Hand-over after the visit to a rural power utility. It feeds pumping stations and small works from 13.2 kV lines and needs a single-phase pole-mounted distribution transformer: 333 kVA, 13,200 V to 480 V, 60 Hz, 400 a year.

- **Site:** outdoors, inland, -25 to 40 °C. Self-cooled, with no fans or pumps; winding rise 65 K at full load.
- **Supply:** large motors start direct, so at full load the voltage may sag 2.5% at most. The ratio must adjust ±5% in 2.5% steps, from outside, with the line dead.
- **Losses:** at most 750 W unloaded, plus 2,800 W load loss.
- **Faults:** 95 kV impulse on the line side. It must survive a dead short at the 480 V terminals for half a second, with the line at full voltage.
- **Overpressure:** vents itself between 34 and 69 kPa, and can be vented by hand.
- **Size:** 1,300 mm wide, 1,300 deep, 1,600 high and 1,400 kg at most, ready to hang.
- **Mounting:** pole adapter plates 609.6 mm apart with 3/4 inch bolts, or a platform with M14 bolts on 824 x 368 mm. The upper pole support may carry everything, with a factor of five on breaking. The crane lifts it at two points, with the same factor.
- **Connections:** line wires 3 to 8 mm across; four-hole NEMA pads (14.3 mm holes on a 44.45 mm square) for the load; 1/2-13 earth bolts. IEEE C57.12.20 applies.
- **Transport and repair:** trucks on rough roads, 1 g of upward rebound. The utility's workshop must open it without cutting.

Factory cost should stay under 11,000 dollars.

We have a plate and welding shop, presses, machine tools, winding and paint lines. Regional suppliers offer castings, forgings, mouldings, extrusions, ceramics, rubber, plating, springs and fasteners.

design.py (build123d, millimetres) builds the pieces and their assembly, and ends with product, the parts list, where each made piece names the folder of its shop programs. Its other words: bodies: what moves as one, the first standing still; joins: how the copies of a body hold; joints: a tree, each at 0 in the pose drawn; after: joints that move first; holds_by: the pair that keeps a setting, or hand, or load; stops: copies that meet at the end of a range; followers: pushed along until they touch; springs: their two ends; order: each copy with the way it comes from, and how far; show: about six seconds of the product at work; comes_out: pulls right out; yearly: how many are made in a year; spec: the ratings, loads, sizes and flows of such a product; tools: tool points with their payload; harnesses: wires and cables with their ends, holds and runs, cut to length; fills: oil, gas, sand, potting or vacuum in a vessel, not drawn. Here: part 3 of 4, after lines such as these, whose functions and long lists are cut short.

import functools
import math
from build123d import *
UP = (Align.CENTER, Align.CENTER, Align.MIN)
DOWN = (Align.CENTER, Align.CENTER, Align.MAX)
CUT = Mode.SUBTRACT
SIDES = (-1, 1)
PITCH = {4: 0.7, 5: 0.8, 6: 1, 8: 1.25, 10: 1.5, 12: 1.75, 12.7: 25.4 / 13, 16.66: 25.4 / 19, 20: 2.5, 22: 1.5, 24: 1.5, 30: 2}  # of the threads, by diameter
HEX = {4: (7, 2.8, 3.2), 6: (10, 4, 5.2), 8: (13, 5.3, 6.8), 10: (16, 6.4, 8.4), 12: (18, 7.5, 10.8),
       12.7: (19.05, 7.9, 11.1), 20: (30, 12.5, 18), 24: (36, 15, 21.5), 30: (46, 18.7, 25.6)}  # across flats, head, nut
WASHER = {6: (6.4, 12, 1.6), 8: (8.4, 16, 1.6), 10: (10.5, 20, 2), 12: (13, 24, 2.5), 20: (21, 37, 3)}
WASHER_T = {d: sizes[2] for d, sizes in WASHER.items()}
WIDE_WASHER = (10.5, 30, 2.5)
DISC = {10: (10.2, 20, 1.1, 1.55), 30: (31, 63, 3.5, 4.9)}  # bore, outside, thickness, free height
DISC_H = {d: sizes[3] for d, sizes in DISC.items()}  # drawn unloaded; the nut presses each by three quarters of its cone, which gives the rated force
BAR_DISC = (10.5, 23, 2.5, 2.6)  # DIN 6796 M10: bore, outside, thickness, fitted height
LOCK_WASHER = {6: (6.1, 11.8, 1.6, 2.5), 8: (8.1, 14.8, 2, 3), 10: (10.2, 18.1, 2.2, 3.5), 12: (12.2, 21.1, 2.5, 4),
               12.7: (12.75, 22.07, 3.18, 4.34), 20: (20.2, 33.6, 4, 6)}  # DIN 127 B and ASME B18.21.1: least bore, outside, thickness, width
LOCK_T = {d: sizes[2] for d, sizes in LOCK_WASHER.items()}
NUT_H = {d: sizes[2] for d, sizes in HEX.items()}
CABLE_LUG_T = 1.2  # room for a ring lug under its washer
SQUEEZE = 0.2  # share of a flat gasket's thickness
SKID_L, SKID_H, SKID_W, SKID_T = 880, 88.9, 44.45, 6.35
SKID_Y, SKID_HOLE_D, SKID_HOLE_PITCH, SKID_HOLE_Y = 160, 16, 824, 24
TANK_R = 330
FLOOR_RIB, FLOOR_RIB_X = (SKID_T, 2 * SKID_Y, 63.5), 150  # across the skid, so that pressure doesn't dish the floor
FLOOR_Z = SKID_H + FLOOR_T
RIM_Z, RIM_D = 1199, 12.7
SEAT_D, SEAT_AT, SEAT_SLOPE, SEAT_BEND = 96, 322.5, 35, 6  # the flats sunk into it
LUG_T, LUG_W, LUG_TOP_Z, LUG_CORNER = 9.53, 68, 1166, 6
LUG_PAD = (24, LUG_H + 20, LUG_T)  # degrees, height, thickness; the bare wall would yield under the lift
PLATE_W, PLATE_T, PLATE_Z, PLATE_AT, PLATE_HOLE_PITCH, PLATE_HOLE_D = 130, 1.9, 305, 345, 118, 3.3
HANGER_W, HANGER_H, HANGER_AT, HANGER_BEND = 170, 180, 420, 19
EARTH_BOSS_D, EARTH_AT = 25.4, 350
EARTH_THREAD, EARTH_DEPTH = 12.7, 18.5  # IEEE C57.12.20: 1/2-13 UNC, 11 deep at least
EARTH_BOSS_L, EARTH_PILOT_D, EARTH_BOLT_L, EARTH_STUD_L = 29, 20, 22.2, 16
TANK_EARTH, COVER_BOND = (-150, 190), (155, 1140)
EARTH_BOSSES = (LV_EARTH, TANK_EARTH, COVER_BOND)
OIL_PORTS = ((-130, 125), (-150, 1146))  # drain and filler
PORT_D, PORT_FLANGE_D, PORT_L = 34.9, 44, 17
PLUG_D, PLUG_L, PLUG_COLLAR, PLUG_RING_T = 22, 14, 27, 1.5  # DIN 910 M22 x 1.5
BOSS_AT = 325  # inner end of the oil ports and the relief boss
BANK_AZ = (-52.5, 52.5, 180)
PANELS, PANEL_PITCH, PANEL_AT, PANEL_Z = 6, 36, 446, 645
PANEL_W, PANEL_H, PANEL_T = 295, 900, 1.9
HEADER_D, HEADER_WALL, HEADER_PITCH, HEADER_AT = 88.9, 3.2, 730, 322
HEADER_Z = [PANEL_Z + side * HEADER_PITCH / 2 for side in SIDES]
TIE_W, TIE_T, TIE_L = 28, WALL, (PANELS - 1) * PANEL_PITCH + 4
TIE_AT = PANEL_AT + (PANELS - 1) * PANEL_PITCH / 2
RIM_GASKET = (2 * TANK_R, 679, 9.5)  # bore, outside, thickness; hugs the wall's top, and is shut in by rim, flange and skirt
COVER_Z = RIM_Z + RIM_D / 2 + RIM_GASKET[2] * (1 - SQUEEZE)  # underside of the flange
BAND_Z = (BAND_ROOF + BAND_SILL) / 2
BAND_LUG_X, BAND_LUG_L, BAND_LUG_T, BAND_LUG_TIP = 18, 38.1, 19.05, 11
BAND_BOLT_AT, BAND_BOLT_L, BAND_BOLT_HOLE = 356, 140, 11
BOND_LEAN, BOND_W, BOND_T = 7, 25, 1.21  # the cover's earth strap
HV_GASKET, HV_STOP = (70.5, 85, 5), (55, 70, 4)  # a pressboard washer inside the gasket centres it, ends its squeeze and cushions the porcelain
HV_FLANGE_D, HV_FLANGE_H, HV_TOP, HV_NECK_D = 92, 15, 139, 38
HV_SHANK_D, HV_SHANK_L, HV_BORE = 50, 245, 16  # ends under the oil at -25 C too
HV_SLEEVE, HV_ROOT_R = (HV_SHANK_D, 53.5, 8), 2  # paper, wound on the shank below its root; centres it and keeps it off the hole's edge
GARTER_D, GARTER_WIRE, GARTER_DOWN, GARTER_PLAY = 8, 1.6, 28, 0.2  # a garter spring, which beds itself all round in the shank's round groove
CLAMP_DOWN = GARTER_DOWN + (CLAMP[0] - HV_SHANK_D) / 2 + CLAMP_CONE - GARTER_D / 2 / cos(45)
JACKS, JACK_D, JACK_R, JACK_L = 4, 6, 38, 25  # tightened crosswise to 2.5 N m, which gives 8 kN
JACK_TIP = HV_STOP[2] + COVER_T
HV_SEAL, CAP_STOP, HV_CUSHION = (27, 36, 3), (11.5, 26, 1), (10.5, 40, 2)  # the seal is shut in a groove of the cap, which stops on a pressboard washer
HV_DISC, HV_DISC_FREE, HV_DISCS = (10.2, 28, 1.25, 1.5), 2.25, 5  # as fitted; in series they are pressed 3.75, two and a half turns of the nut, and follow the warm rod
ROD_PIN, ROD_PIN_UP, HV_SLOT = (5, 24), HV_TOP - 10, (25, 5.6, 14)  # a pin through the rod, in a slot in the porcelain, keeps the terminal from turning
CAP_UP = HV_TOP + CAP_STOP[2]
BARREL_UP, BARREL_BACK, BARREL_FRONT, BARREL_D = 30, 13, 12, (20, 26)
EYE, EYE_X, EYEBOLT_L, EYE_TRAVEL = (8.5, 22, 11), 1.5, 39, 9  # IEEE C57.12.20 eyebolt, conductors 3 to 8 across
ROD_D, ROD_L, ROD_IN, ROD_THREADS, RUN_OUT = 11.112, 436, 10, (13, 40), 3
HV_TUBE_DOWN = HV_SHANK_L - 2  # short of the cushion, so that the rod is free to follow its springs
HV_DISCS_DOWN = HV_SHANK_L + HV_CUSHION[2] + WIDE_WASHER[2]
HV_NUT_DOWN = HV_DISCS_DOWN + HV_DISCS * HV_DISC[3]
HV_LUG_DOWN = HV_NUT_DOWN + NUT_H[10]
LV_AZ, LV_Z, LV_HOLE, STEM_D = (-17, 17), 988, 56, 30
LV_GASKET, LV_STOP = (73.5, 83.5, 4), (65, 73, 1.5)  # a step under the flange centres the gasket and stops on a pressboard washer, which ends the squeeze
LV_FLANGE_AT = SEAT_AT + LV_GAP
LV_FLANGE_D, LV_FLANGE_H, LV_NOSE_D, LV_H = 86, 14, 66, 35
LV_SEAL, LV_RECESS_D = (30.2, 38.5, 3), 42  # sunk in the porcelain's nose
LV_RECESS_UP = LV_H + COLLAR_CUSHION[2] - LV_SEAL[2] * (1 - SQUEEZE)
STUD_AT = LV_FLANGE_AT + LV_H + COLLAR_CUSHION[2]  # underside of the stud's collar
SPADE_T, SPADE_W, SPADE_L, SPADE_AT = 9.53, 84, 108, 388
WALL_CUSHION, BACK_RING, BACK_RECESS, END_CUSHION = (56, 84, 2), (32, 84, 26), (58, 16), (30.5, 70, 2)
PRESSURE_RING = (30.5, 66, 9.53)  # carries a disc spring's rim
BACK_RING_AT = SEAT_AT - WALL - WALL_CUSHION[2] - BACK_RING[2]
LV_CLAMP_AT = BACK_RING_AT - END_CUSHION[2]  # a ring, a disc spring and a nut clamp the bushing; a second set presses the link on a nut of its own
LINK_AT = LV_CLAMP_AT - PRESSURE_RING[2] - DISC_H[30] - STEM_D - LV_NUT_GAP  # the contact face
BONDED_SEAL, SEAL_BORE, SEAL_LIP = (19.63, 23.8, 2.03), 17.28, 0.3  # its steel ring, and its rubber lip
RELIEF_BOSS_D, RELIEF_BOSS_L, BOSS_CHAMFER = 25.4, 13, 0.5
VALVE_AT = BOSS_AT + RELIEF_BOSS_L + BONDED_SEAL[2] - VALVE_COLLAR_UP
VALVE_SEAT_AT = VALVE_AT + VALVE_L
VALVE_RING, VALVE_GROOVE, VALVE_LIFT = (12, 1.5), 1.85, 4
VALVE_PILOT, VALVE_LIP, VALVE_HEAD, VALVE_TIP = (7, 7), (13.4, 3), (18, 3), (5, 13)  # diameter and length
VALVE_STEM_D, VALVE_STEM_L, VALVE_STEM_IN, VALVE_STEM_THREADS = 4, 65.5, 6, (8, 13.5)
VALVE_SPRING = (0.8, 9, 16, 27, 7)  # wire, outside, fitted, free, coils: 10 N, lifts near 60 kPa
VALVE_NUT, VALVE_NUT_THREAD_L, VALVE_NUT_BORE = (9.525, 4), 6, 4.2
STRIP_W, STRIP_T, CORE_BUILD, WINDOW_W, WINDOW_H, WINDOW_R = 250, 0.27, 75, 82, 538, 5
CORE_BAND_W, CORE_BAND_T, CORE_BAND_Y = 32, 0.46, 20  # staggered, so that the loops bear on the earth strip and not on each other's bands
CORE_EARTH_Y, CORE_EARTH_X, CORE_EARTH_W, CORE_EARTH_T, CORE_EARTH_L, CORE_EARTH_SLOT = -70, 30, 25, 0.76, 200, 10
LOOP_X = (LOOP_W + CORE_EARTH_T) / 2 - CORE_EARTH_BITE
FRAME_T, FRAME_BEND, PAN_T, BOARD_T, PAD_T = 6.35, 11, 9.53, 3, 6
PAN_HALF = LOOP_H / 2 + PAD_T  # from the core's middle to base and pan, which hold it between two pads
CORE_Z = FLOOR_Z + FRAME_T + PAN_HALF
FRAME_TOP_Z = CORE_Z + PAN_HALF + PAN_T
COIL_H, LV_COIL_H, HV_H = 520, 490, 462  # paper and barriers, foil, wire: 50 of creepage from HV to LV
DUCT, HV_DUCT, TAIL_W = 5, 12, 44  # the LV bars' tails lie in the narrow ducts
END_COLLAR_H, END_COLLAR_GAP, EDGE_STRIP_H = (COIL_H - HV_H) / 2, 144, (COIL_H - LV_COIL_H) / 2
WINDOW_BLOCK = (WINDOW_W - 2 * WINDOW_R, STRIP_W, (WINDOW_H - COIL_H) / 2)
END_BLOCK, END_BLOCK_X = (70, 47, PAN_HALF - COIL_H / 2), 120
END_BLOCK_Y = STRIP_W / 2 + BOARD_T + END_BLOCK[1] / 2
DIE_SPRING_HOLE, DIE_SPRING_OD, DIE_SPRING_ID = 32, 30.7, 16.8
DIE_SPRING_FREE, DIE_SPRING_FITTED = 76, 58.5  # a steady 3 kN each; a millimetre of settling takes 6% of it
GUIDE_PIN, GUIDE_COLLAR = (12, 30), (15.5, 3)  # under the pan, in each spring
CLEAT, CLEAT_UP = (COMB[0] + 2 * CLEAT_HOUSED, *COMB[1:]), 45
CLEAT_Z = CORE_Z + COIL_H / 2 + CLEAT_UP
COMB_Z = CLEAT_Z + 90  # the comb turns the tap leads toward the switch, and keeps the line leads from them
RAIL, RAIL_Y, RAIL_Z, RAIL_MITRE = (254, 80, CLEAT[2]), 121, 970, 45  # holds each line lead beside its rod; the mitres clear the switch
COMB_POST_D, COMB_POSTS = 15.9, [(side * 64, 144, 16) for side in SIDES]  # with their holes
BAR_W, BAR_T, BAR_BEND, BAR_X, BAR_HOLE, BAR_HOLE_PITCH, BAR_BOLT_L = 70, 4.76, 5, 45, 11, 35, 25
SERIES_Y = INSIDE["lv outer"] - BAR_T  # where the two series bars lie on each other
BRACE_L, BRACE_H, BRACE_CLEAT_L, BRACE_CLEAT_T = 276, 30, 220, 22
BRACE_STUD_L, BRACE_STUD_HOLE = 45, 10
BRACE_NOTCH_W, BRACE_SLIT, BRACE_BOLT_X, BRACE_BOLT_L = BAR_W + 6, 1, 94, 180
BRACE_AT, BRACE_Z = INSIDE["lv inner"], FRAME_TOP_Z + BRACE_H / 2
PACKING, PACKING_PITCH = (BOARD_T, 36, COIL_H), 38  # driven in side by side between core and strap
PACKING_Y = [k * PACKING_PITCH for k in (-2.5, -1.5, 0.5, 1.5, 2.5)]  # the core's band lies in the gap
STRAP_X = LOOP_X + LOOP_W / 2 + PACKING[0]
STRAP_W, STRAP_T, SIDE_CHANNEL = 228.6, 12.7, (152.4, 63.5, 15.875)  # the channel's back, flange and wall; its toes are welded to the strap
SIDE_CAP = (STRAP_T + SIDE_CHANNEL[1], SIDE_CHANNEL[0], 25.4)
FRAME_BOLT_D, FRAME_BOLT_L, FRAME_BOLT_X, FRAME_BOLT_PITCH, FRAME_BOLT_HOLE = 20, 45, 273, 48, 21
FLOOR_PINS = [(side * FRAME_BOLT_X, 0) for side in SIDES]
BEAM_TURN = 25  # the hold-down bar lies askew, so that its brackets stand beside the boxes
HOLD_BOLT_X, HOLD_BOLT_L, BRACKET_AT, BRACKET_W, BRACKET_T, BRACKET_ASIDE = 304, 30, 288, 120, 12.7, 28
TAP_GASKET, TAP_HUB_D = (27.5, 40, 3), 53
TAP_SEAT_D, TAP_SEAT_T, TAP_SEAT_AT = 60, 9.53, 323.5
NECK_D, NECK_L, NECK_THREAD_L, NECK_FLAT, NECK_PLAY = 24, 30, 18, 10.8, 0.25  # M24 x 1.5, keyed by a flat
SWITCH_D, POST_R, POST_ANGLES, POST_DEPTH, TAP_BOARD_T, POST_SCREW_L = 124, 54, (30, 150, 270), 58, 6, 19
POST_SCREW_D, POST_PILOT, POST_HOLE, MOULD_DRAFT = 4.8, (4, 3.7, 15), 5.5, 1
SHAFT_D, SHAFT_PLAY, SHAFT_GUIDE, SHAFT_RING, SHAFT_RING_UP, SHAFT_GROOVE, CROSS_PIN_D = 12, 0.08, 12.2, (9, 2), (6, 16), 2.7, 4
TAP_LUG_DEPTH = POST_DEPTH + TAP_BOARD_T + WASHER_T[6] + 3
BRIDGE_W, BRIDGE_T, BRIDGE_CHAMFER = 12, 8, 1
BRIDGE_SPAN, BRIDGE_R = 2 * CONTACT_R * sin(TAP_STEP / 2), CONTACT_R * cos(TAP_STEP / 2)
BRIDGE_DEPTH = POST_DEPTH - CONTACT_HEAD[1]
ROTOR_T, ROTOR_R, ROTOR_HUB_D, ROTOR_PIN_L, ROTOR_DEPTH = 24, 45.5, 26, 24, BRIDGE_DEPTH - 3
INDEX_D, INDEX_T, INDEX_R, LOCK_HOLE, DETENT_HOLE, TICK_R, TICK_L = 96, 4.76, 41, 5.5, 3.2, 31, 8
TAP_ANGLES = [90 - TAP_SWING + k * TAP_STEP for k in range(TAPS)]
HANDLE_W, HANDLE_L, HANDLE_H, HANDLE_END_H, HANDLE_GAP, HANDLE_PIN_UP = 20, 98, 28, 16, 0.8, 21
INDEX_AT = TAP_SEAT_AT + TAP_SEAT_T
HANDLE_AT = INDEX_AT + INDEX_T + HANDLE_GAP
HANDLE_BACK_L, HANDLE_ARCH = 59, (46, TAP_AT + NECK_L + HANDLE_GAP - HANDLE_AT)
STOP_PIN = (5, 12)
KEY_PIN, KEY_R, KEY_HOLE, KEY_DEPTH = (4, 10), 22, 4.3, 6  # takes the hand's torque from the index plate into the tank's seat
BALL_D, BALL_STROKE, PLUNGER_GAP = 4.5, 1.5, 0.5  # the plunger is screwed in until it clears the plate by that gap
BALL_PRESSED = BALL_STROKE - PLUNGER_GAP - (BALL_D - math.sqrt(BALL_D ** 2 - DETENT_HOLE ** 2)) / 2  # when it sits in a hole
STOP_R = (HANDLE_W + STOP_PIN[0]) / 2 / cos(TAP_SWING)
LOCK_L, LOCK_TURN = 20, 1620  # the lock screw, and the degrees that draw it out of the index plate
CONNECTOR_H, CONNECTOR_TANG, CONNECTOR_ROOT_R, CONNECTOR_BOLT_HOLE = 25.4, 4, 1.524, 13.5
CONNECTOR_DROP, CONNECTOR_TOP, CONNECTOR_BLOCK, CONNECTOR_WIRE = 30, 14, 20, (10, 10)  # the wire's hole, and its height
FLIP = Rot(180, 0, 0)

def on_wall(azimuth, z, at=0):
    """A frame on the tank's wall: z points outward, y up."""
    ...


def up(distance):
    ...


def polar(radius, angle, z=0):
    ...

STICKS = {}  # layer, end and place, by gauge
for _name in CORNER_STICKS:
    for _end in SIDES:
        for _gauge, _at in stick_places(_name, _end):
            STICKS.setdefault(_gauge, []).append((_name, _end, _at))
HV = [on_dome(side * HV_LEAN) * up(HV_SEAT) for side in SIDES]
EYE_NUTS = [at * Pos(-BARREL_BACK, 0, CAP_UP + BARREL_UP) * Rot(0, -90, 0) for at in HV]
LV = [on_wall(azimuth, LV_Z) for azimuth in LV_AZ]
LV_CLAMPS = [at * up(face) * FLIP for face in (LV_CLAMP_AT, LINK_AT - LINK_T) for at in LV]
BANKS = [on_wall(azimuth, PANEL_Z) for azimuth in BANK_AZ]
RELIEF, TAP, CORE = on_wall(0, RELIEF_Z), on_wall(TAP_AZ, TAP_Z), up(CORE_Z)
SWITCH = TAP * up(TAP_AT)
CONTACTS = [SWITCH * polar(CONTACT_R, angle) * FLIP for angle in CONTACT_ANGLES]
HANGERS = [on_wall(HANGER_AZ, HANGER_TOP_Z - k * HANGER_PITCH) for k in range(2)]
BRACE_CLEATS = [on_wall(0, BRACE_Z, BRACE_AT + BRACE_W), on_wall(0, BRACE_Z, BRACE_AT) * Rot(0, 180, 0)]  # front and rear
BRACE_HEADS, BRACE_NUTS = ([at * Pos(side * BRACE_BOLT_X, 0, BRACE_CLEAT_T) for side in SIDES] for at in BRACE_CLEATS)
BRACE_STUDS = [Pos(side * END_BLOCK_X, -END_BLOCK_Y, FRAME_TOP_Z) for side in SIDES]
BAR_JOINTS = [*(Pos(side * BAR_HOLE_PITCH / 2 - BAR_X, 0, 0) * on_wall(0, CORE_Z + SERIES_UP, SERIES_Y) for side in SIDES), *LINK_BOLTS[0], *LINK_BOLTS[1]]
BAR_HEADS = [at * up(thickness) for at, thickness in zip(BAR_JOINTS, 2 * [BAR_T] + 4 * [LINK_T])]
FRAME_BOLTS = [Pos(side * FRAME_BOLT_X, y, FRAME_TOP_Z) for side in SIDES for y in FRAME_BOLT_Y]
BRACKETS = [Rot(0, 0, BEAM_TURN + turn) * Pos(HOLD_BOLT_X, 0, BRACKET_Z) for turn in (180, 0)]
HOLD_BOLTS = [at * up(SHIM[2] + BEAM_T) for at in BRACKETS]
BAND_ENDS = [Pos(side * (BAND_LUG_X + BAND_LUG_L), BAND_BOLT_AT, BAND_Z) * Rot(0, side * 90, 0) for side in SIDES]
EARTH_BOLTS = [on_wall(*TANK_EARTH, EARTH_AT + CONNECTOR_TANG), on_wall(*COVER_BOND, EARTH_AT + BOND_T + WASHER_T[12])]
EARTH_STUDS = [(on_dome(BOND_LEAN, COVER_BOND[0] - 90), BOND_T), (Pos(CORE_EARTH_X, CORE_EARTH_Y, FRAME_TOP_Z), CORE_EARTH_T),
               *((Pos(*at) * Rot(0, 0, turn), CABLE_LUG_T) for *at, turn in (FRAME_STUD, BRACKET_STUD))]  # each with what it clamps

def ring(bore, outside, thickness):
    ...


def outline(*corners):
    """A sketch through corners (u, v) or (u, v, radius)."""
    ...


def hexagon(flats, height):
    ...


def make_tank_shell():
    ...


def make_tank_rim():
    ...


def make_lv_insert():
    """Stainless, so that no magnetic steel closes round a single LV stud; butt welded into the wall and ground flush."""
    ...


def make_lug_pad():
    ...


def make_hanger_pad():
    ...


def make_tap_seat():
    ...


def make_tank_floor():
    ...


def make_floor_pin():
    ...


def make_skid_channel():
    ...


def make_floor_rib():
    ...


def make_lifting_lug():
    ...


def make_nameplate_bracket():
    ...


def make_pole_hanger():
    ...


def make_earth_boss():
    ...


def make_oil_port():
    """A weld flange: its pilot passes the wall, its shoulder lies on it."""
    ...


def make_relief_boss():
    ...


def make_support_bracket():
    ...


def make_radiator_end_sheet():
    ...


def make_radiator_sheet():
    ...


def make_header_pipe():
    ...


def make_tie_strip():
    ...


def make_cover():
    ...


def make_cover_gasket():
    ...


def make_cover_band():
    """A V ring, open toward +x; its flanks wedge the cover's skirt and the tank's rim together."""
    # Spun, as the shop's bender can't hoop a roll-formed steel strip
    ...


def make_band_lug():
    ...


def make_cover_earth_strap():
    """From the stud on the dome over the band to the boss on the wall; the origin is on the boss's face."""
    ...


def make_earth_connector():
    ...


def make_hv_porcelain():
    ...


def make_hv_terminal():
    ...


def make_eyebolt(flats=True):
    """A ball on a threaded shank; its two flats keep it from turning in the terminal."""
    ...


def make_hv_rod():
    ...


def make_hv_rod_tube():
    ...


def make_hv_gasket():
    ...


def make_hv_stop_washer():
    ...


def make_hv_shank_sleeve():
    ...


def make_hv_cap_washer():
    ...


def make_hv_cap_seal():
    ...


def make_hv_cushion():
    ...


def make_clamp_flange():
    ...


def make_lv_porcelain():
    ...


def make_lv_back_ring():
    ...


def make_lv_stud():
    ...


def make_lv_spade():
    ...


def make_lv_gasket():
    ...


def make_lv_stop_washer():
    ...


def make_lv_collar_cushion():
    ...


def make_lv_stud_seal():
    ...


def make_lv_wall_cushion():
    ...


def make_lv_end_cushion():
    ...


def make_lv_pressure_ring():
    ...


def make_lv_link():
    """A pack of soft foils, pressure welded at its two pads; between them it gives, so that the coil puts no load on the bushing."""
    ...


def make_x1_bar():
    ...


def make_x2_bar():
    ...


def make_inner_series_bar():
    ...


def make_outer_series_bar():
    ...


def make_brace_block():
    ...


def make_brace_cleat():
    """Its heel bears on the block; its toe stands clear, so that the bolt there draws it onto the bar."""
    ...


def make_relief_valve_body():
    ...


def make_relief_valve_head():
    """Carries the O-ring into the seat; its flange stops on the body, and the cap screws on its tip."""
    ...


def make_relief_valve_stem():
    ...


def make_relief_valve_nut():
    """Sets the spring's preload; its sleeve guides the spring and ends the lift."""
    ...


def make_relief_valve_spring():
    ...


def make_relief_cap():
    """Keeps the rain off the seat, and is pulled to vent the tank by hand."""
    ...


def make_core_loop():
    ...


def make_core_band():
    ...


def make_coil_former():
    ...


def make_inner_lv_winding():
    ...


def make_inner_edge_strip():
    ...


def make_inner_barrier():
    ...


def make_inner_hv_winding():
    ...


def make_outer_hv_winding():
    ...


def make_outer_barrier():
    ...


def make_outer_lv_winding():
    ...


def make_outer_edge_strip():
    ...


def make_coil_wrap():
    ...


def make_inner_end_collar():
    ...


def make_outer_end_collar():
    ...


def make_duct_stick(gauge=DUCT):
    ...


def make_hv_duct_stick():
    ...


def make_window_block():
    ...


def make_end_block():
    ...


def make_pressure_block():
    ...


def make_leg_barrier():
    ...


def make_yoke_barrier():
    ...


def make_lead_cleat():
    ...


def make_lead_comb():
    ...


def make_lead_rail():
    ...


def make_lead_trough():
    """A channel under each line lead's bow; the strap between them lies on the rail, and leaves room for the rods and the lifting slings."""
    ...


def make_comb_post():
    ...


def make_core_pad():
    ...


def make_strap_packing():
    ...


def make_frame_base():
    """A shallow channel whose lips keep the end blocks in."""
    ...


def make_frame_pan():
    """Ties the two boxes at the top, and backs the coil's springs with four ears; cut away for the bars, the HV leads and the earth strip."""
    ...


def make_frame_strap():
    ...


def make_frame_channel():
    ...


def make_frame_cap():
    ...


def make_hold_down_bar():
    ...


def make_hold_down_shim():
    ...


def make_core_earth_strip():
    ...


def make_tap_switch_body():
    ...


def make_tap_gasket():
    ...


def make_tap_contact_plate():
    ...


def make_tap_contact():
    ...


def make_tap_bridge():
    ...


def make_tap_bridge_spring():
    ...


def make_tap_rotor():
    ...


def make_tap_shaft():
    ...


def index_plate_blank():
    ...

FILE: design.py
def make_tap_index_plate():
    with BuildPart() as plate:
        extrude(index_plate_blank(), INDEX_T)
        with Locations(*[polar(-INDEX_R, angle) for angle in TAP_ANGLES]):
            Hole(DETENT_HOLE / 2)
        with GridLocations(2 * STOP_R, 0, 2, 1):
            Hole(STOP_PIN[0] / 2)
        with Locations((0, -KEY_R)):
            Hole(KEY_HOLE / 2)
        with Locations(*[polar(TICK_R, angle, INDEX_T) * Rot(0, 0, angle) for angle in TAP_ANGLES]):  # a tick for each tap
            Box(TICK_L, 0.5, 0.3, align=DOWN, mode=CUT)
    return plate.part


def make_tap_handle():
    """Bridges the neck's nut; the pointer carries the lock screw, the tail the detent."""
    end, side = HANDLE_L / 2, HANDLE_W / 2
    with BuildPart() as handle:
        with BuildSketch():
            add(outline((-side, -end, 5), (side, -end, 5), (side, end - 6, 2), (0, end + 3, 2), (-side, end - 6, 2)))
        extrude(amount=HANDLE_END_H)
        Box(HANDLE_W, HANDLE_BACK_L, HANDLE_H, align=UP)
        Box(HANDLE_W, *HANDLE_ARCH, align=UP, mode=CUT)
        Hole(SHAFT_D / 2)
        for y, thread in ((INDEX_R, 5), (-INDEX_R, 8)):
            with Locations((0, y, 0)):
                Hole(thread / 2)
        with Locations(up(HANDLE_PIN_UP) * Rot(0, 90, 0)):
            Hole(CROSS_PIN_D / 2)
    return handle.part


# ---------------------------------------------------------------- bought parts

@functools.cache
def make_bolt(d, length):
    with BuildPart() as bolt:
        Cylinder(d / 2, length, align=DOWN)
        chamfer(bolt.edges().sort_by(Axis.Z)[0], 0.6)
        add(hexagon(*HEX[d][:2]))
    return bolt.part


@functools.cache
def make_nut(d, thin=False):
    with BuildPart() as nut:
        add(hexagon(HEX[d][0], d / 2 if thin else NUT_H[d]))
        Hole(d / 2)
    return nut.part


@functools.cache
def make_washer(d):
    return ring(*WASHER[d])


@functools.cache
def make_lock_washer(d):
    """Pressed flat, as under its tightened nut."""
    _, outside, thickness, width = LOCK_WASHER[d]
    with BuildPart() as washer:
        add(ring(outside - 2 * width, outside, thickness))
        with Locations(Pos(outside / 2, 0, thickness / 2) * Rot(30, 0, 0)):
            Box(outside / 2, 0.12 * width + 0.1, 4 * thickness, mode=CUT)
    return washer.part


@functools.cache
def conical_ring(bore, outside, thickness, height):
    with BuildPart() as disc:
        with BuildSketch(Plane.XZ):
            add(outline((outside / 2, 0), (outside / 2, thickness), (bore / 2, height), (bore / 2, height - thickness)))
        revolve(axis=Axis.Z)
    return disc.part


def make_disc_spring(d):
    return conical_ring(*DISC[d])


def make_pan_screw():
    with BuildPart() as screw:
        with BuildSketch(Plane.XZ):
            add(outline((0, -POST_SCREW_L), (0.5, -POST_SCREW_L), (POST_SCREW_D / 2, 3.84 - POST_SCREW_L), (POST_SCREW_D / 2, 0), (4.56, 0), (4.56, 4, 1.7), (0, 4)))
        revolve(axis=Axis.Z)
        with Locations((0, 0, 4)), PolarLocations(0, 2, 0, 180):
            Box(4.8, 1, 2.2, align=DOWN, mode=CUT)
    return screw.part


def make_o_ring(bore, cord):
    with BuildPart() as o_ring:
        Torus((bore + cord) / 2, cord / 2)
    return o_ring.part


def make_garter_spring():
    """Laid round the shank, where its two ends are hooked together."""
    with BuildPart() as spring:
        with BuildSketch(Plane.XZ), Locations((HV_SHANK_D / 2, 0)):
            Circle(GARTER_D / 2)
            Circle(GARTER_D / 2 - GARTER_WIRE, mode=CUT)
        revolve(axis=Axis.Z, revolution_arc=356)
    return spring.part


def make_seal_lip():
    """The rubber inside the bonded seal's steel ring."""
    bore, root, thickness = SEAL_BORE / 2, BONDED_SEAL[0] / 2 - 0.01, BONDED_SEAL[2]
    with BuildPart() as lip:
        with BuildSketch(Plane.XZ):
            half = [(bore, 0.3 * thickness), (bore + (root - bore) / 4, -SEAL_LIP), ((bore + root) / 2, -SEAL_LIP), (root, 0)]
            add(outline(*half, *((r, thickness - z) for r, z in reversed(half))))
        revolve(axis=Axis.Z)
    return lip.part


def make_spring_pin(d, length):
    wall = d / 5
    with BuildPart() as pin:
        with BuildSketch(Plane.XZ):
            half = [(d / 2 - wall, 0), (d / 2 - wall / 2, 0), (d / 2, -wall)]
            add(outline(*half, *((r, -length - z) for r, z in reversed(half))))
        revolve(axis=Axis.Z)
        with Locations((0, -d / 2, 0)):
            Box(0.6 * wall, d, length, align=DOWN, mode=CUT)
    return pin.part


def make_weld_stud(length):
    with BuildPart() as stud:
        Cylinder(9 / 2, 0.8, align=UP)
        Cylinder(8 / 2, length, align=UP)
        chamfer(stud.edges().sort_by(Axis.Z)[-1], 0.75)
    return stud.part


def make_die_spring():
    coils = int(DIE_SPRING_FITTED / (0.22 * DIE_SPRING_HOLE))
    with BuildPart() as spring:
        Cylinder(DIE_SPRING_OD / 2, DIE_SPRING_FITTED, align=UP)
        Cylinder(DIE_SPRING_ID / 2, DIE_SPRING_FITTED, align=UP, mode=CUT)
        with BuildSketch(Plane.XZ):
            with Locations(*[(DIE_SPRING_OD / 2, DIE_SPRING_FITTED * k / coils) for k in range(1, coils)]):
                Rectangle(0.3 * (DIE_SPRING_OD - DIE_SPRING_ID), 0.35 * DIE_SPRING_FITTED / coils)
        revolve(axis=Axis.Z, mode=CUT)
    return spring.part


def make_guide_pin():
    with BuildPart() as pin:
        Cylinder(GUIDE_COLLAR[0] / 2, GUIDE_COLLAR[1], align=UP)
        chamfer(pin.edges().sort_by(Axis.Z)[-1], 1.5)
        Cylinder(GUIDE_PIN[0] / 2, GUIDE_PIN[1], align=UP)
        chamfer(pin.edges().sort_by(Axis.Z)[-1], 1.5)
    return pin.part


def make_oil_plug():
    with BuildPart() as plug:
        Cylinder(PLUG_D / 2, PLUG_L, align=DOWN)
        chamfer(plug.edges().sort_by(Axis.Z)[0], 1)
        Cylinder(PLUG_COLLAR / 2, 4, align=UP)
        with Locations((0, 0, 4)):
            add(hexagon(19, 8))
    return plug.part


def make_lock_screw():
    with BuildPart() as screw:
        with Locations((0, 0, 11.5)):
            Cylinder(20 / 2, 4, align=DOWN)
            with PolarLocations(20 / 2, 57):
                Box(0.6, 0.6, 4, rotation=(0, 0, 45), align=DOWN, mode=CUT)
        Cylinder(10 / 2, 9, align=UP)
        Cylinder(5 / 2, LOCK_L, align=DOWN)
        chamfer(screw.edges().sort_by(Axis.Z)[0], 0.5)
    return screw.part


def make_detent_plunger():
    with BuildPart() as body:
        Cylinder(8 / 2, 16, align=DOWN)
        chamfer(body.edges().filter_by(GeomType.CIRCLE), 0.64)
        Cylinder(2.22, 0.27, align=DOWN, mode=CUT)  # rolled in, keeps the ball
        with Locations((0, 0, -0.27)):
            Cylinder(2.3, 9.6, align=DOWN, mode=CUT)
        with Locations((0, 0, -16)):
            Box(8, 1.2, 1.5, align=UP, mode=CUT)
    return body.part


def make_detent_ball():
    with BuildPart() as ball:
        with Locations((0, 0, BALL_STROKE - BALL_D / 2)):
            Sphere(BALL_D / 2)
    return ball.part


def placed(piece, places):
    return [place * piece for place in places]


def stacked(piece, frames, offset):
    return [frame * offset * piece for frame in frames]


if __name__ == "__main__":
    halves = (Rot(0, 0, 180), Rot(0, 0, 0))
    ends = (CORE * FLIP, CORE)  # the core's lower and upper end, z pointing away from it
    loops = [CORE * Pos(side * LOOP_X, 0, 0) * Rot(90, 0, 0) for side in SIDES]
    collars = [CORE * half * up(end * (HV_H + END_COLLAR_H) / 2) for half in halves for end in SIDES]
    margins = [end * up((LV_COIL_H + EDGE_STRIP_H) / 2) for end in ends]
    sticks = {gauge: [CORE * at for _, _, at in rows] for gauge, rows in STICKS.items()}
    blocks = [half * Pos(side * END_BLOCK_X, END_BLOCK_Y, COIL_H / 2) for half in halves for side in SIDES]
    discs = [FLIP * up(HV_DISCS_DOWN + (k + k % 2) * HV_DISC[3]) * Rot(180 * k, 0, 0) for k in range(HV_DISCS)]
    sheets = [up(PANEL_AT + k // 2 * PANEL_PITCH) * Rot(0, 0 if k % 2 else 180, 0) for k in range(2 * PANELS)]
    ties = [Pos(side * (PANEL_W + TIE_T) / 2, end * (PANEL_H - TIE_W) / 2, TIE_AT) * Rot(0, 90, 0) for side in SIDES for end in SIDES]
    connector, plunger = on_wall(*TANK_EARTH, EARTH_AT), TAP * Pos(0, -INDEX_R, INDEX_AT + INDEX_T + PLUNGER_GAP) * FLIP
    assembly = Compound(children=[
        up(FLOOR_Z) * make_tank_shell(),  # Tank shell-1
        up(RIM_Z) * make_tank_rim(),  # Tank rim-1
        on_wall(0, LV_Z) * make_lv_insert(),  # LV insert-1
        TAP * up(TAP_SEAT_AT) * make_tap_seat(),  # Tap seat-1
        up(SKID_H) * make_tank_floor(),  # Tank floor-1
        *placed(make_floor_pin(), [Pos(x, y, SKID_H) for x, y in FLOOR_PINS]),  # Floor pin
        *stacked(make_skid_channel(), halves, Pos(0, SKID_Y, SKID_H / 2) * Rot(-90, 0, 0)),  # Skid channel
        *stacked(make_floor_rib(), halves, Pos(FLOOR_RIB_X, 0, SKID_H - FLOOR_RIB[2] / 2)),  # Floor rib
        *stacked(make_lug_pad(), halves, on_wall(90, LUG_TOP_Z - LUG_PAD[1] / 2)),  # Lug pad
        *stacked(make_lifting_lug(), halves, Pos(TANK_R, 0, LUG_TOP_Z) * Rot(90, 0, 0)),  # Lifting lug
        *placed(make_support_bracket(), BRACKETS),  # Support bracket

        on_wall(0, PLATE_Z, PLATE_AT) * make_nameplate_bracket(),  # Nameplate bracket-1
        *placed(make_hanger_pad(), HANGERS),  # Hanger pad
        *stacked(make_pole_hanger(), HANGERS, up(HANGER_AT)),  # Pole hanger
        *placed(make_earth_boss(), [on_wall(*boss, EARTH_AT) for boss in EARTH_BOSSES]),  # Earth boss
        *placed(make_oil_port(), [on_wall(*port, BOSS_AT) for port in OIL_PORTS]),  # Oil port
        *placed(ring(PLUG_D + 0.2, PLUG_COLLAR, PLUG_RING_T), [on_wall(*port, BOSS_AT + PORT_L) for port in OIL_PORTS]),  # Plug sealing ring
        *placed(make_oil_plug(), [on_wall(*port, BOSS_AT + PORT_L + PLUG_RING_T) for port in OIL_PORTS]),  # Oil plug
        connector * make_earth_connector(),  # Earth connector-1
        connector * Pos(0, -CONNECTOR_DROP, CONNECTOR_H + 2) * make_bolt(8, 20),  # Earth clamp screw-1
        *placed(make_lock_washer(EARTH_THREAD), EARTH_BOLTS),  # Earth bolt lock washer
        *stacked(make_bolt(EARTH_THREAD, EARTH_BOLT_L), EARTH_BOLTS, up(LOCK_T[EARTH_THREAD])),  # Earth bolt

        *placed(make_radiator_sheet(), [bank * sheet for bank in BANKS for sheet in sheets[:-1]]),  # Radiator sheet
        *stacked(make_radiator_end_sheet(), BANKS, sheets[-1]),  # Radiator end sheet
        *placed(make_header_pipe(), [on_wall(azimuth, z, HEADER_AT) for azimuth in BANK_AZ for z in HEADER_Z]),  # Header pipe
        *placed(make_tie_strip(), [bank * tie for bank in BANKS for tie in ties]),  # Tie strip

        up(COVER_Z) * make_cover(),  # Cover-1
        up(COVER_Z - RIM_GASKET[2]) * make_cover_gasket(),  # Cover gasket-1
        up(BAND_Z) * Rot(0, 0, 90) * make_cover_band(),  # Cover band-1
        *placed(make_band_lug(), [Pos(0, BAND_BOLT_AT, BAND_Z) * Rot(0, turn, 0) * Pos(BAND_LUG_X, 0, 0) for turn in (180, 0)]),  # Band lug
        *placed(make_washer(10), BAND_ENDS),  # Band washer
        BAND_ENDS[0] * up(WASHER_T[10]) * make_bolt(10, BAND_BOLT_L),  # Band bolt-1
        BAND_ENDS[1] * up(WASHER_T[10]) * make_lock_washer(10),  # Band lock washer-1
        BAND_ENDS[1] * up(WASHER_T[10] + LOCK_T[10]) * make_nut(10),  # Band nut-1
        Rot(0, 0, COVER_BOND[0] - 90) * Pos(EARTH_AT, 0, COVER_BOND[1]) * make_cover_earth_strap(),  # Cover earth strap-1
        on_wall(*COVER_BOND, EARTH_AT + BOND_T) * make_washer(12),  # Earth bolt washer-1
        *placed(make_weld_stud(EARTH_STUD_L), [at for at, _ in EARTH_STUDS]),  # Earth stud
        *placed(make_washer(8), [at * up(grip) for at, grip in EARTH_STUDS]),  # Earth washer
        *placed(make_lock_washer(8), [at * up(grip + WASHER_T[8]) for at, grip in EARTH_STUDS]),  # Earth lock washer
        *placed(make_nut(8), [at * up(grip + WASHER_T[8] + LOCK_T[8]) for at, grip in EARTH_STUDS]),  # Earth nut

        *placed(make_hv_porcelain(), HV),  # HV porcelain
        *stacked(make_hv_gasket(), HV, up(-HV_GASKET[2] * (1 - SQUEEZE / 2))),  # HV gasket
        *stacked(make_hv_stop_washer(), HV, up(-HV_STOP[2])),  # HV stop washer
        *stacked(make_hv_shank_sleeve(), HV, FLIP * up(HV_ROOT_R)),  # HV shank sleeve
        *stacked(make_clamp_flange(), HV, up(-CLAMP_DOWN)),  # Clamp flange
        *stacked(make_garter_spring(), HV, up(-GARTER_DOWN) * Rot(0, 0, 180 / JACKS)),  # Garter spring
        *placed(make_bolt(JACK_D, JACK_L), [at * polar(JACK_R, k * 360 / JACKS, -JACK_TIP - JACK_L) * FLIP for at in HV for k in range(JACKS)]),  # Jack screw
        *stacked(make_hv_cap_seal(), HV, up(HV_TOP - HV_SEAL[2] * SQUEEZE / 2)),  # HV cap seal
        *stacked(make_hv_cap_washer(), HV, up(HV_TOP)),  # HV cap washer
        *stacked(make_hv_terminal(), HV, up(CAP_UP)),  # HV terminal
        *stacked(make_eyebolt(), HV, Pos(EYE_X, 0, CAP_UP + BARREL_UP)),  # Eyebolt
        *placed(make_lock_washer(10), EYE_NUTS),  # Eyebolt washer
        *stacked(make_nut(10), EYE_NUTS, up(LOCK_T[10])),  # Eyebolt nut
        *stacked(make_hv_rod(), HV, up(CAP_UP + ROD_IN)),  # HV rod
        *stacked(make_spring_pin(*ROD_PIN), HV, up(ROD_PIN_UP) * Rot(0, 90, 90) * up(ROD_PIN[1] / 2)),  # HV key pin
        *stacked(make_hv_rod_tube(), HV, up(-HV_TUBE_DOWN)),  # HV rod tube
        *stacked(make_hv_cushion(), HV, FLIP * up(HV_SHANK_L)),  # HV cushion
        *stacked(ring(*WIDE_WASHER), HV, FLIP * up(HV_SHANK_L + HV_CUSHION[2])),  # HV wide washer
        *placed(conical_ring(*HV_DISC), [at * disc for at in HV for disc in discs]),  # HV disc spring
        *stacked(make_nut(10), HV, FLIP * up(HV_NUT_DOWN)),  # HV nut
        *stacked(make_washer(10), HV, FLIP * up(HV_LUG_DOWN + CABLE_LUG_T)),  # HV washer
        *stacked(make_lock_washer(10), HV, FLIP * up(HV_LUG_DOWN + CABLE_LUG_T + WASHER_T[10])),  # HV lock washer
        *stacked(make_nut(10), HV, FLIP * up(HV_LUG_DOWN + CABLE_LUG_T + WASHER_T[10] + LOCK_T[10])),  # HV nut

        *stacked(make_lv_porcelain(), LV, up(LV_FLANGE_AT)),  # LV porcelain
        *stacked(make_lv_gasket(), LV, up(SEAT_AT - LV_GASKET[2] * SQUEEZE / 2)),  # LV gasket
        *stacked(make_lv_stop_washer(), LV, up(SEAT_AT)),  # LV stop washer
        *stacked(make_lv_collar_cushion(), LV, up(LV_FLANGE_AT + LV_H)),  # LV collar cushion
        *stacked(make_lv_stud_seal(), LV, up(LV_FLANGE_AT + LV_RECESS_UP - LV_SEAL[2] * SQUEEZE / 2)),  # LV stud seal
        *stacked(make_lv_stud(), LV, up(STUD_AT)),  # LV stud
        *stacked(make_lv_spade(), LV, up(SPADE_AT) * Rot(0, -90, 0)),  # LV spade
        *stacked(make_lv_wall_cushion(), LV, up(BACK_RING_AT + BACK_RING[2])),  # LV wall cushion
        *stacked(make_lv_back_ring(), LV, up(BACK_RING_AT)),  # LV back ring
        *stacked(make_lv_end_cushion(), LV, up(LV_CLAMP_AT)),  # LV end cushion
        *placed(make_lv_pressure_ring(), LV_CLAMPS),  # LV pressure ring
        *stacked(make_disc_spring(30), LV_CLAMPS, up(PRESSURE_RING[2])),  # LV disc spring
        *stacked(make_nut(30, thin=True), LV_CLAMPS, up(PRESSURE_RING[2] + DISC_H[30])),  # LV nut
        *stacked(make_nut(30, thin=True), LV, up(LINK_AT)),  # LV nut
        *stacked(make_lv_link(), LV, up(LINK_AT)),  # LV link

        RELIEF * up(BOSS_AT) * make_relief_boss(),  # Relief boss-1
        RELIEF * up(BOSS_AT + RELIEF_BOSS_L) * ring(*BONDED_SEAL),  # Bonded seal ring-1
        RELIEF * up(BOSS_AT + RELIEF_BOSS_L) * make_seal_lip(),  # Bonded seal lip-1
        RELIEF * up(VALVE_AT) * make_relief_valve_body(),  # Relief valve body-1
        RELIEF * up(VALVE_SEAT_AT) * make_relief_valve_head(),  # Relief valve head-1
        RELIEF * up(VALVE_SEAT_AT - VALVE_PILOT[1] + VALVE_STEM_IN) * make_relief_valve_stem(),  # Relief valve stem-1
        RELIEF * up(VALVE_SEAT_AT - VALVE_RING[1] / 2) * make_o_ring(*VALVE_RING),  # Relief O-ring-1
        RELIEF * up(VALVE_AT - VALVE_SPRING[2]) * make_relief_valve_spring(),  # Relief valve spring-1
        RELIEF * up(VALVE_AT - VALVE_SPRING[2]) * make_relief_valve_nut(),  # Relief valve nut-1
        RELIEF * up(VALVE_AT - VALVE_SPRING[2] - VALVE_NUT[1]) * FLIP * make_nut(VALVE_STEM_D),  # Relief lock nut-1
        RELIEF * up(VALVE_SEAT_AT + VALVE_HEAD[1]) * make_relief_cap(),  # Relief cap-1

        CORE * make_coil_former(),  # Coil former-1
        CORE * make_inner_lv_winding(),  # Inner LV winding-1
        CORE * make_inner_barrier(),  # Inner barrier-1
        CORE * make_inner_hv_winding(),  # Inner HV winding-1
        CORE * make_outer_hv_winding(),  # Outer HV winding-1
        CORE * make_outer_barrier(),  # Outer barrier-1
        CORE * make_outer_lv_winding(),  # Outer LV winding-1
        CORE * make_coil_wrap(),  # Coil wrap-1
        *placed(make_inner_end_collar(), collars),  # Inner end collar
        *placed(make_outer_end_collar(), collars),  # Outer end collar
        *placed(make_inner_edge_strip(), margins),  # Inner edge strip
        *placed(make_outer_edge_strip(), margins),  # Outer edge strip
        *placed(make_duct_stick(), sticks[DUCT]),  # Duct stick
        *placed(make_hv_duct_stick(), sticks[HV_DUCT]),  # HV duct stick
        *placed(make_duct_stick(8), sticks[8]),  # Corner stick 8 mm
        *placed(make_duct_stick(4), sticks[4]),  # Corner stick 4 mm
        *placed(make_duct_stick(3), sticks[3]),  # Corner stick 3 mm
        *placed(make_duct_stick(2), sticks[2]),  # Corner stick 2 mm
        *placed(make_duct_stick(1), sticks[1]),  # Corner stick 1 mm
        CORE * make_x1_bar(),  # X1 bar-1
        CORE * make_x2_bar(),  # X2 bar-1
        CORE * make_inner_series_bar(),  # Inner series bar-1
        on_wall(0, CORE_Z, SERIES_Y) * make_outer_series_bar(),  # Outer series bar-1
        *placed(make_washer(10), BAR_HEADS),  # Bar washer
        *stacked(make_bolt(10, BAR_BOLT_L), BAR_HEADS, up(WASHER_T[10])),  # Bar bolt
        *stacked(conical_ring(*BAR_DISC), BAR_JOINTS, FLIP * up(BAR_T)),  # Bar disc spring
        *stacked(make_nut(10), BAR_JOINTS, FLIP * up(BAR_T + BAR_DISC[3])),  # Bar nut
        on_wall(0, BRACE_Z, BRACE_AT) * make_brace_block(),  # Brace block-1
        *placed(make_weld_stud(BRACE_STUD_L), BRACE_STUDS),  # Brace stud
        *stacked(make_washer(8), BRACE_STUDS, up(BRACE_H)),  # Brace stud washer
        *stacked(make_lock_washer(8), BRACE_STUDS, up(BRACE_H + WASHER_T[8])),  # Brace lock washer
        *stacked(make_nut(8), BRACE_STUDS, up(BRACE_H + WASHER_T[8] + LOCK_T[8])),  # Brace stud nut
        *placed(make_brace_cleat(), BRACE_CLEATS),  # Brace cleat
        *placed(make_washer(10), BRACE_HEADS + BRACE_NUTS),  # Brace washer
        *stacked(make_bolt(10, BRACE_BOLT_L), BRACE_HEADS, up(WASHER_T[10])),  # Brace bolt
        *stacked(make_disc_spring(10), BRACE_NUTS, up(WASHER_T[10])),  # Brace disc spring
        *stacked(make_nut(10), BRACE_NUTS, up(WASHER_T[10] + DISC_H[10])),  # Brace nut

        *placed(make_core_loop(), loops),  # Core loop
        *placed(make_core_band(), [loop * up(side * CORE_BAND_Y) for loop, side in zip(loops, SIDES)]),  # Core band
        *placed(make_window_block(), [CORE * Pos(side * LOOP_X, 0, end * (COIL_H + WINDOW_BLOCK[2]) / 2) for end in SIDES for side in SIDES]),  # Window block
        *placed(make_leg_barrier(), [CORE * Pos(side * (LOOP_X + (WINDOW_W - BOARD_T) / 2), 0, 0) for side in SIDES]),  # Leg barrier
        *placed(make_yoke_barrier(), [end * half * Pos(0, (STRIP_W + BOARD_T) / 2, (COIL_H + END_BLOCK[2]) / 2) for end in ends for half in halves]),  # Yoke barrier
        *placed(make_end_block(), [ends[0] * at * up(END_BLOCK[2] / 2) for at in blocks]),  # End block
        *placed(make_pressure_block(), [CORE * at * half for at, half in zip(blocks, 2 * halves)]),  # Pressure block
        *placed(make_die_spring(), [CORE * at * up(END_BLOCK[2] - DIE_SPRING_FITTED) for at in blocks]),  # Coil clamp spring
        *placed(make_guide_pin(), [CORE * at * up(END_BLOCK[2]) * FLIP for at in blocks]),  # Guide pin
        up(CLEAT_Z) * make_lead_cleat(),  # Lead cleat-1
        *placed(make_comb_post(), [Pos(x, y, CLEAT_Z - CLEAT[2] / 2) for x, y, _ in COMB_POSTS]),  # Comb post
        up(COMB_Z) * make_lead_comb(),  # Lead comb-1
        up(RAIL_Z) * make_lead_rail(),  # Lead rail-1
        up(RAIL_Z) * make_lead_trough(),  # Lead trough-1
        *placed(make_core_pad(), [CORE * up(z) for z in (-PAN_HALF, PAN_HALF - PAD_T)]),  # Core pad
        CORE * up(-PAN_HALF) * make_frame_base(),  # Frame base-1
        CORE * up(PAN_HALF) * make_frame_pan(),  # Frame pan-1
        *stacked(make_frame_strap(), halves, CORE * Pos(STRAP_X + STRAP_T / 2, 0, -SIDE_CAP[2] / 2)),  # Frame strap
        *stacked(make_frame_channel(), halves, CORE * Pos(STRAP_X + SIDE_CAP[0], 0, -SIDE_CAP[2] / 2) * Rot(0, -90, 0)),  # Frame channel
        *stacked(make_frame_cap(), halves, CORE * Pos(FRAME_BOLT_X, 0, PAN_HALF)),  # Frame cap
        *placed(make_strap_packing(), [CORE * half * Pos(STRAP_X - PACKING[0] / 2, y, 0) for half in halves for y in PACKING_Y]),  # Strap packing
        *placed(make_washer(FRAME_BOLT_D), FRAME_BOLTS),  # Frame washer
        *stacked(make_lock_washer(FRAME_BOLT_D), FRAME_BOLTS, up(WASHER_T[FRAME_BOLT_D])),  # Frame lock washer
        *stacked(make_bolt(FRAME_BOLT_D, FRAME_BOLT_L), FRAME_BOLTS, up(WASHER_T[FRAME_BOLT_D] + LOCK_T[FRAME_BOLT_D])),  # Frame bolt
        up(FRAME_TOP_Z) * Rot(0, 0, BEAM_TURN) * make_hold_down_bar(),  # Hold-down bar-1
        *placed(make_hold_down_shim(), BRACKETS),  # Hold-down shim
        *placed(make_washer(12), HOLD_BOLTS),  # Hold-down washer
        *stacked(make_lock_washer(12), HOLD_BOLTS, up(WASHER_T[12])),  # Hold-down lock washer
        *stacked(make_bolt(12, HOLD_BOLT_L), HOLD_BOLTS, up(WASHER_T[12] + LOCK_T[12])),  # Hold-down bolt
        Pos(0, CORE_EARTH_Y, FRAME_TOP_Z) * make_core_earth_strip(),  # Core earth strip-1

        SWITCH * make_tap_switch_body(),  # Tap switch body-1
        SWITCH * up(-TAP_GASKET[2] * SQUEEZE / 2) * make_tap_gasket(),  # Tap gasket-1
        SWITCH * up(-POST_DEPTH) * make_tap_contact_plate(),  # Tap contact plate-1
        *placed(make_pan_screw(), [SWITCH * polar(POST_R, angle, -POST_DEPTH - TAP_BOARD_T) * FLIP for angle in POST_ANGLES]),  # Tap plate screw
        *stacked(make_tap_contact(), CONTACTS, up(POST_DEPTH)),  # Tap contact
        *stacked(make_washer(6), CONTACTS, up(POST_DEPTH + TAP_BOARD_T)),  # Contact washer
        *stacked(make_nut(6, thin=True), CONTACTS, up(POST_DEPTH + TAP_BOARD_T + WASHER_T[6])),  # Contact thin nut
        *stacked(make_washer(6), CONTACTS, up(TAP_LUG_DEPTH + CABLE_LUG_T)),  # Contact washer
        *stacked(make_lock_washer(6), CONTACTS, up(TAP_LUG_DEPTH + CABLE_LUG_T + WASHER_T[6])),  # Contact lock washer
        *stacked(make_nut(6), CONTACTS, up(TAP_LUG_DEPTH + CABLE_LUG_T + WASHER_T[6] + LOCK_T[6])),  # Contact nut
        SWITCH * make_tap_shaft(),  # Tap shaft-1
        *placed(make_o_ring(*SHAFT_RING), [SWITCH * up(z) for z in SHAFT_RING_UP]),  # Tap O-ring
        SWITCH * up(-ROTOR_DEPTH) * make_tap_rotor(),  # Tap rotor-1
        SWITCH * up(ROTOR_T / 2 - ROTOR_DEPTH) * Rot(0, 90, 0) * up(ROTOR_PIN_L / 2) * make_spring_pin(CROSS_PIN_D, ROTOR_PIN_L),  # Rotor pin-1
        SWITCH * Pos(0, -BRIDGE_R, -BRIDGE_DEPTH) * make_tap_bridge(),  # Tap bridge-1
        SWITCH * Pos(0, -BRIDGE_R, BRIDGE_T - BRIDGE_DEPTH) * make_tap_bridge_spring(),  # Tap bridge spring-1
        TAP * up(INDEX_AT) * make_tap_index_plate(),  # Tap index plate-1
        TAP * Pos(0, -KEY_R, INDEX_AT + INDEX_T) * Rot(0, 0, 90) * make_spring_pin(*KEY_PIN),  # Tap key pin-1
        *placed(make_spring_pin(*STOP_PIN), [TAP * Pos(side * STOP_R, 0, INDEX_AT) * FLIP for side in SIDES]),  # Tap stop pin
        TAP * up(INDEX_AT + INDEX_T) * make_nut(NECK_D, thin=True),  # Tap neck nut-1
        TAP * up(HANDLE_AT) * make_tap_handle(),  # Tap handle-1
        TAP * up(HANDLE_AT + HANDLE_PIN_UP) * Rot(0, 90, 0) * up(HANDLE_W / 2) * make_spring_pin(CROSS_PIN_D, HANDLE_W),  # Handle pin-1
        TAP * Pos(0, INDEX_R, HANDLE_AT + HANDLE_END_H) * make_lock_screw(),  # Tap lock screw-1
        plunger * make_detent_plunger(),  # Detent plunger-1
        plunger * up(-BALL_PRESSED) * make_detent_ball(),  # Detent ball-1
    ])


# ---------------------------------------------------------------- product

def point(frame, x=0, y=0, z=0):
    return [round(v, 3) for v in (frame * Pos(x, y, z)).position]


def way(frame, x=0, y=0, z=1):
    return [round(v, 6) for v in (frame * Pos(x, y, z)).position - frame.position]


def copies(name, count, first=1):
    return [f"{name}-{k}" for k in range(first, first + count)]


def thread(male, d, start, end):
    start, end = ([0, 0, v] if isinstance(v, (int, float)) else v for v in (start, end))
    return {"male": male, "d": d, "pitch": round(PITCH[d], 3), "from": start, "to": end}


def lock_washer(d, grams):
    bore, outside, thickness, _ = LOCK_WASHER[d]
    return {"bought": f"spring lock washer M{d}, DIN 127 B, {bore} x {outside} x {thickness}", "material": "zinc steel", "finish": "zinc steel", "grams": grams}


def put(names, direction=None, travel=None, **words):
    step = {"put": [names] if isinstance(names, str) else names, **words}
    return step | {"from": direction, "travel": travel} if direction else step


def group(name, *steps):
    return {"group": name, "steps": list(steps)}


PAINT, TINNED, KRAFT = "#8f968f paint", "#a9a497 tin", "#b98a52 paper"

STICK_NAMES = {gauge: f"Corner stick {gauge} mm" for gauge in STICKS} | {DUCT: "Duct stick", HV_DUCT: "HV duct stick"}
MADE = {
    ("structural steel S355", PAINT): ("Tank shell", "Lifting lug", "Lug pad", "Pole hanger", "Hanger pad", "Cover", "Cover band"),
    ("mild steel S235", PAINT): ("Tank floor", "Floor pin", "Floor rib", "Skid channel", "Support bracket", "Nameplate bracket", "Earth boss", "Oil port", "Relief boss",
                                 "Header pipe", "Tie strip", "Band lug", "Tank rim", "Tap seat"),
    ("stainless steel 304", PAINT): ("LV insert",),
    ("steel DC01", PAINT): ("Radiator sheet", "Radiator end sheet"),
    ("structural steel S355", "dark grey paint"): ("Frame base", "Frame pan", "Frame strap", "Frame channel", "Frame cap"),
    ("mild steel S235", "dark grey paint"): ("Hold-down bar",),
    ("mild steel S235", "zinc steel"): ("Clamp flange", "Hold-down shim"),
    ("galvanised steel DX51D", "zinc steel"): ("Core band",),
    ("grain-oriented electrical steel", "#5d6670 steel"): ("Core loop",),
    ("stainless steel 304", "stainless steel"): ("Relief valve stem", "Relief valve spring", "Tap bridge spring", "Tap index plate", "LV pressure ring"),
    ("aluminium 6061-T6", "anodised aluminium"): ("Tap handle",),
    ("copper winding", "copper"): ("Inner LV winding", "Outer LV winding", "Inner HV winding", "Outer HV winding"),
    ("copper ETP", "copper"): ("X1 bar", "X2 bar", "Inner series bar", "Outer series bar", "Core earth strip"),
    ("copper ETP", "silver"): ("Tap bridge",),
    ("copper ETP", TINNED): ("LV stud", "LV spade", "Cover earth strap"),
    ("laminated busbar copper", TINNED): ("LV link",),
    ("phosphor bronze", TINNED): ("HV terminal", "Eyebolt", "Earth connector"),
    ("brass C360", "brass"): ("HV rod", "Relief valve body", "Relief valve head", "Relief valve nut"),
    ("brass C360", "silver"): ("Tap contact",),
    ("porcelain", "#a9adaf porcelain"): ("HV porcelain",),
    ("porcelain", "#d3d6cf porcelain"): ("LV porcelain", "LV back ring"),
    ("rubber NBR", "black rubber"): ("Cover gasket", "HV gasket", "HV cap seal", "LV gasket", "LV stud seal", "Tap gasket"),
    ("insulation winding", KRAFT): ("Coil former", "Inner barrier", "Outer barrier", "Inner edge strip", "Outer edge strip", "Coil wrap", "HV rod tube", "HV shank sleeve"),
    ("pressboard", KRAFT): (*(name for gauge, name in STICK_NAMES.items() if gauge < HV_DUCT), "Leg barrier", "Yoke barrier", "Core pad", "Strap packing", "Lead trough",
                            "HV stop washer", "HV cap washer", "HV cushion", "LV stop washer", "LV wall cushion", "LV end cushion"),
    ("aramid paper", "#4a4036 paper"): ("LV collar cushion",),
    ("laminated pressboard", "#96683a paper"): ("Inner end collar", "Outer end collar", "HV duct stick", "Window block", "End block", "Pressure block",
                                                "Lead cleat", "Lead comb", "Lead rail", "Brace block"),
    ("densified wood", "beech"): ("Comb post", "Brace cleat"),
    ("phenolic laminate", "#6b3a1e plastic"): ("Tap rotor", "Tap contact plate"),
    ("G10 laminate", "#b9bd7a plastic"): ("Tap shaft",),
    ("BMC", "#3a2a24 plastic"): ("Tap switch body",),
    ("PA6", "#d3172c plastic"): ("Relief cap",),
}
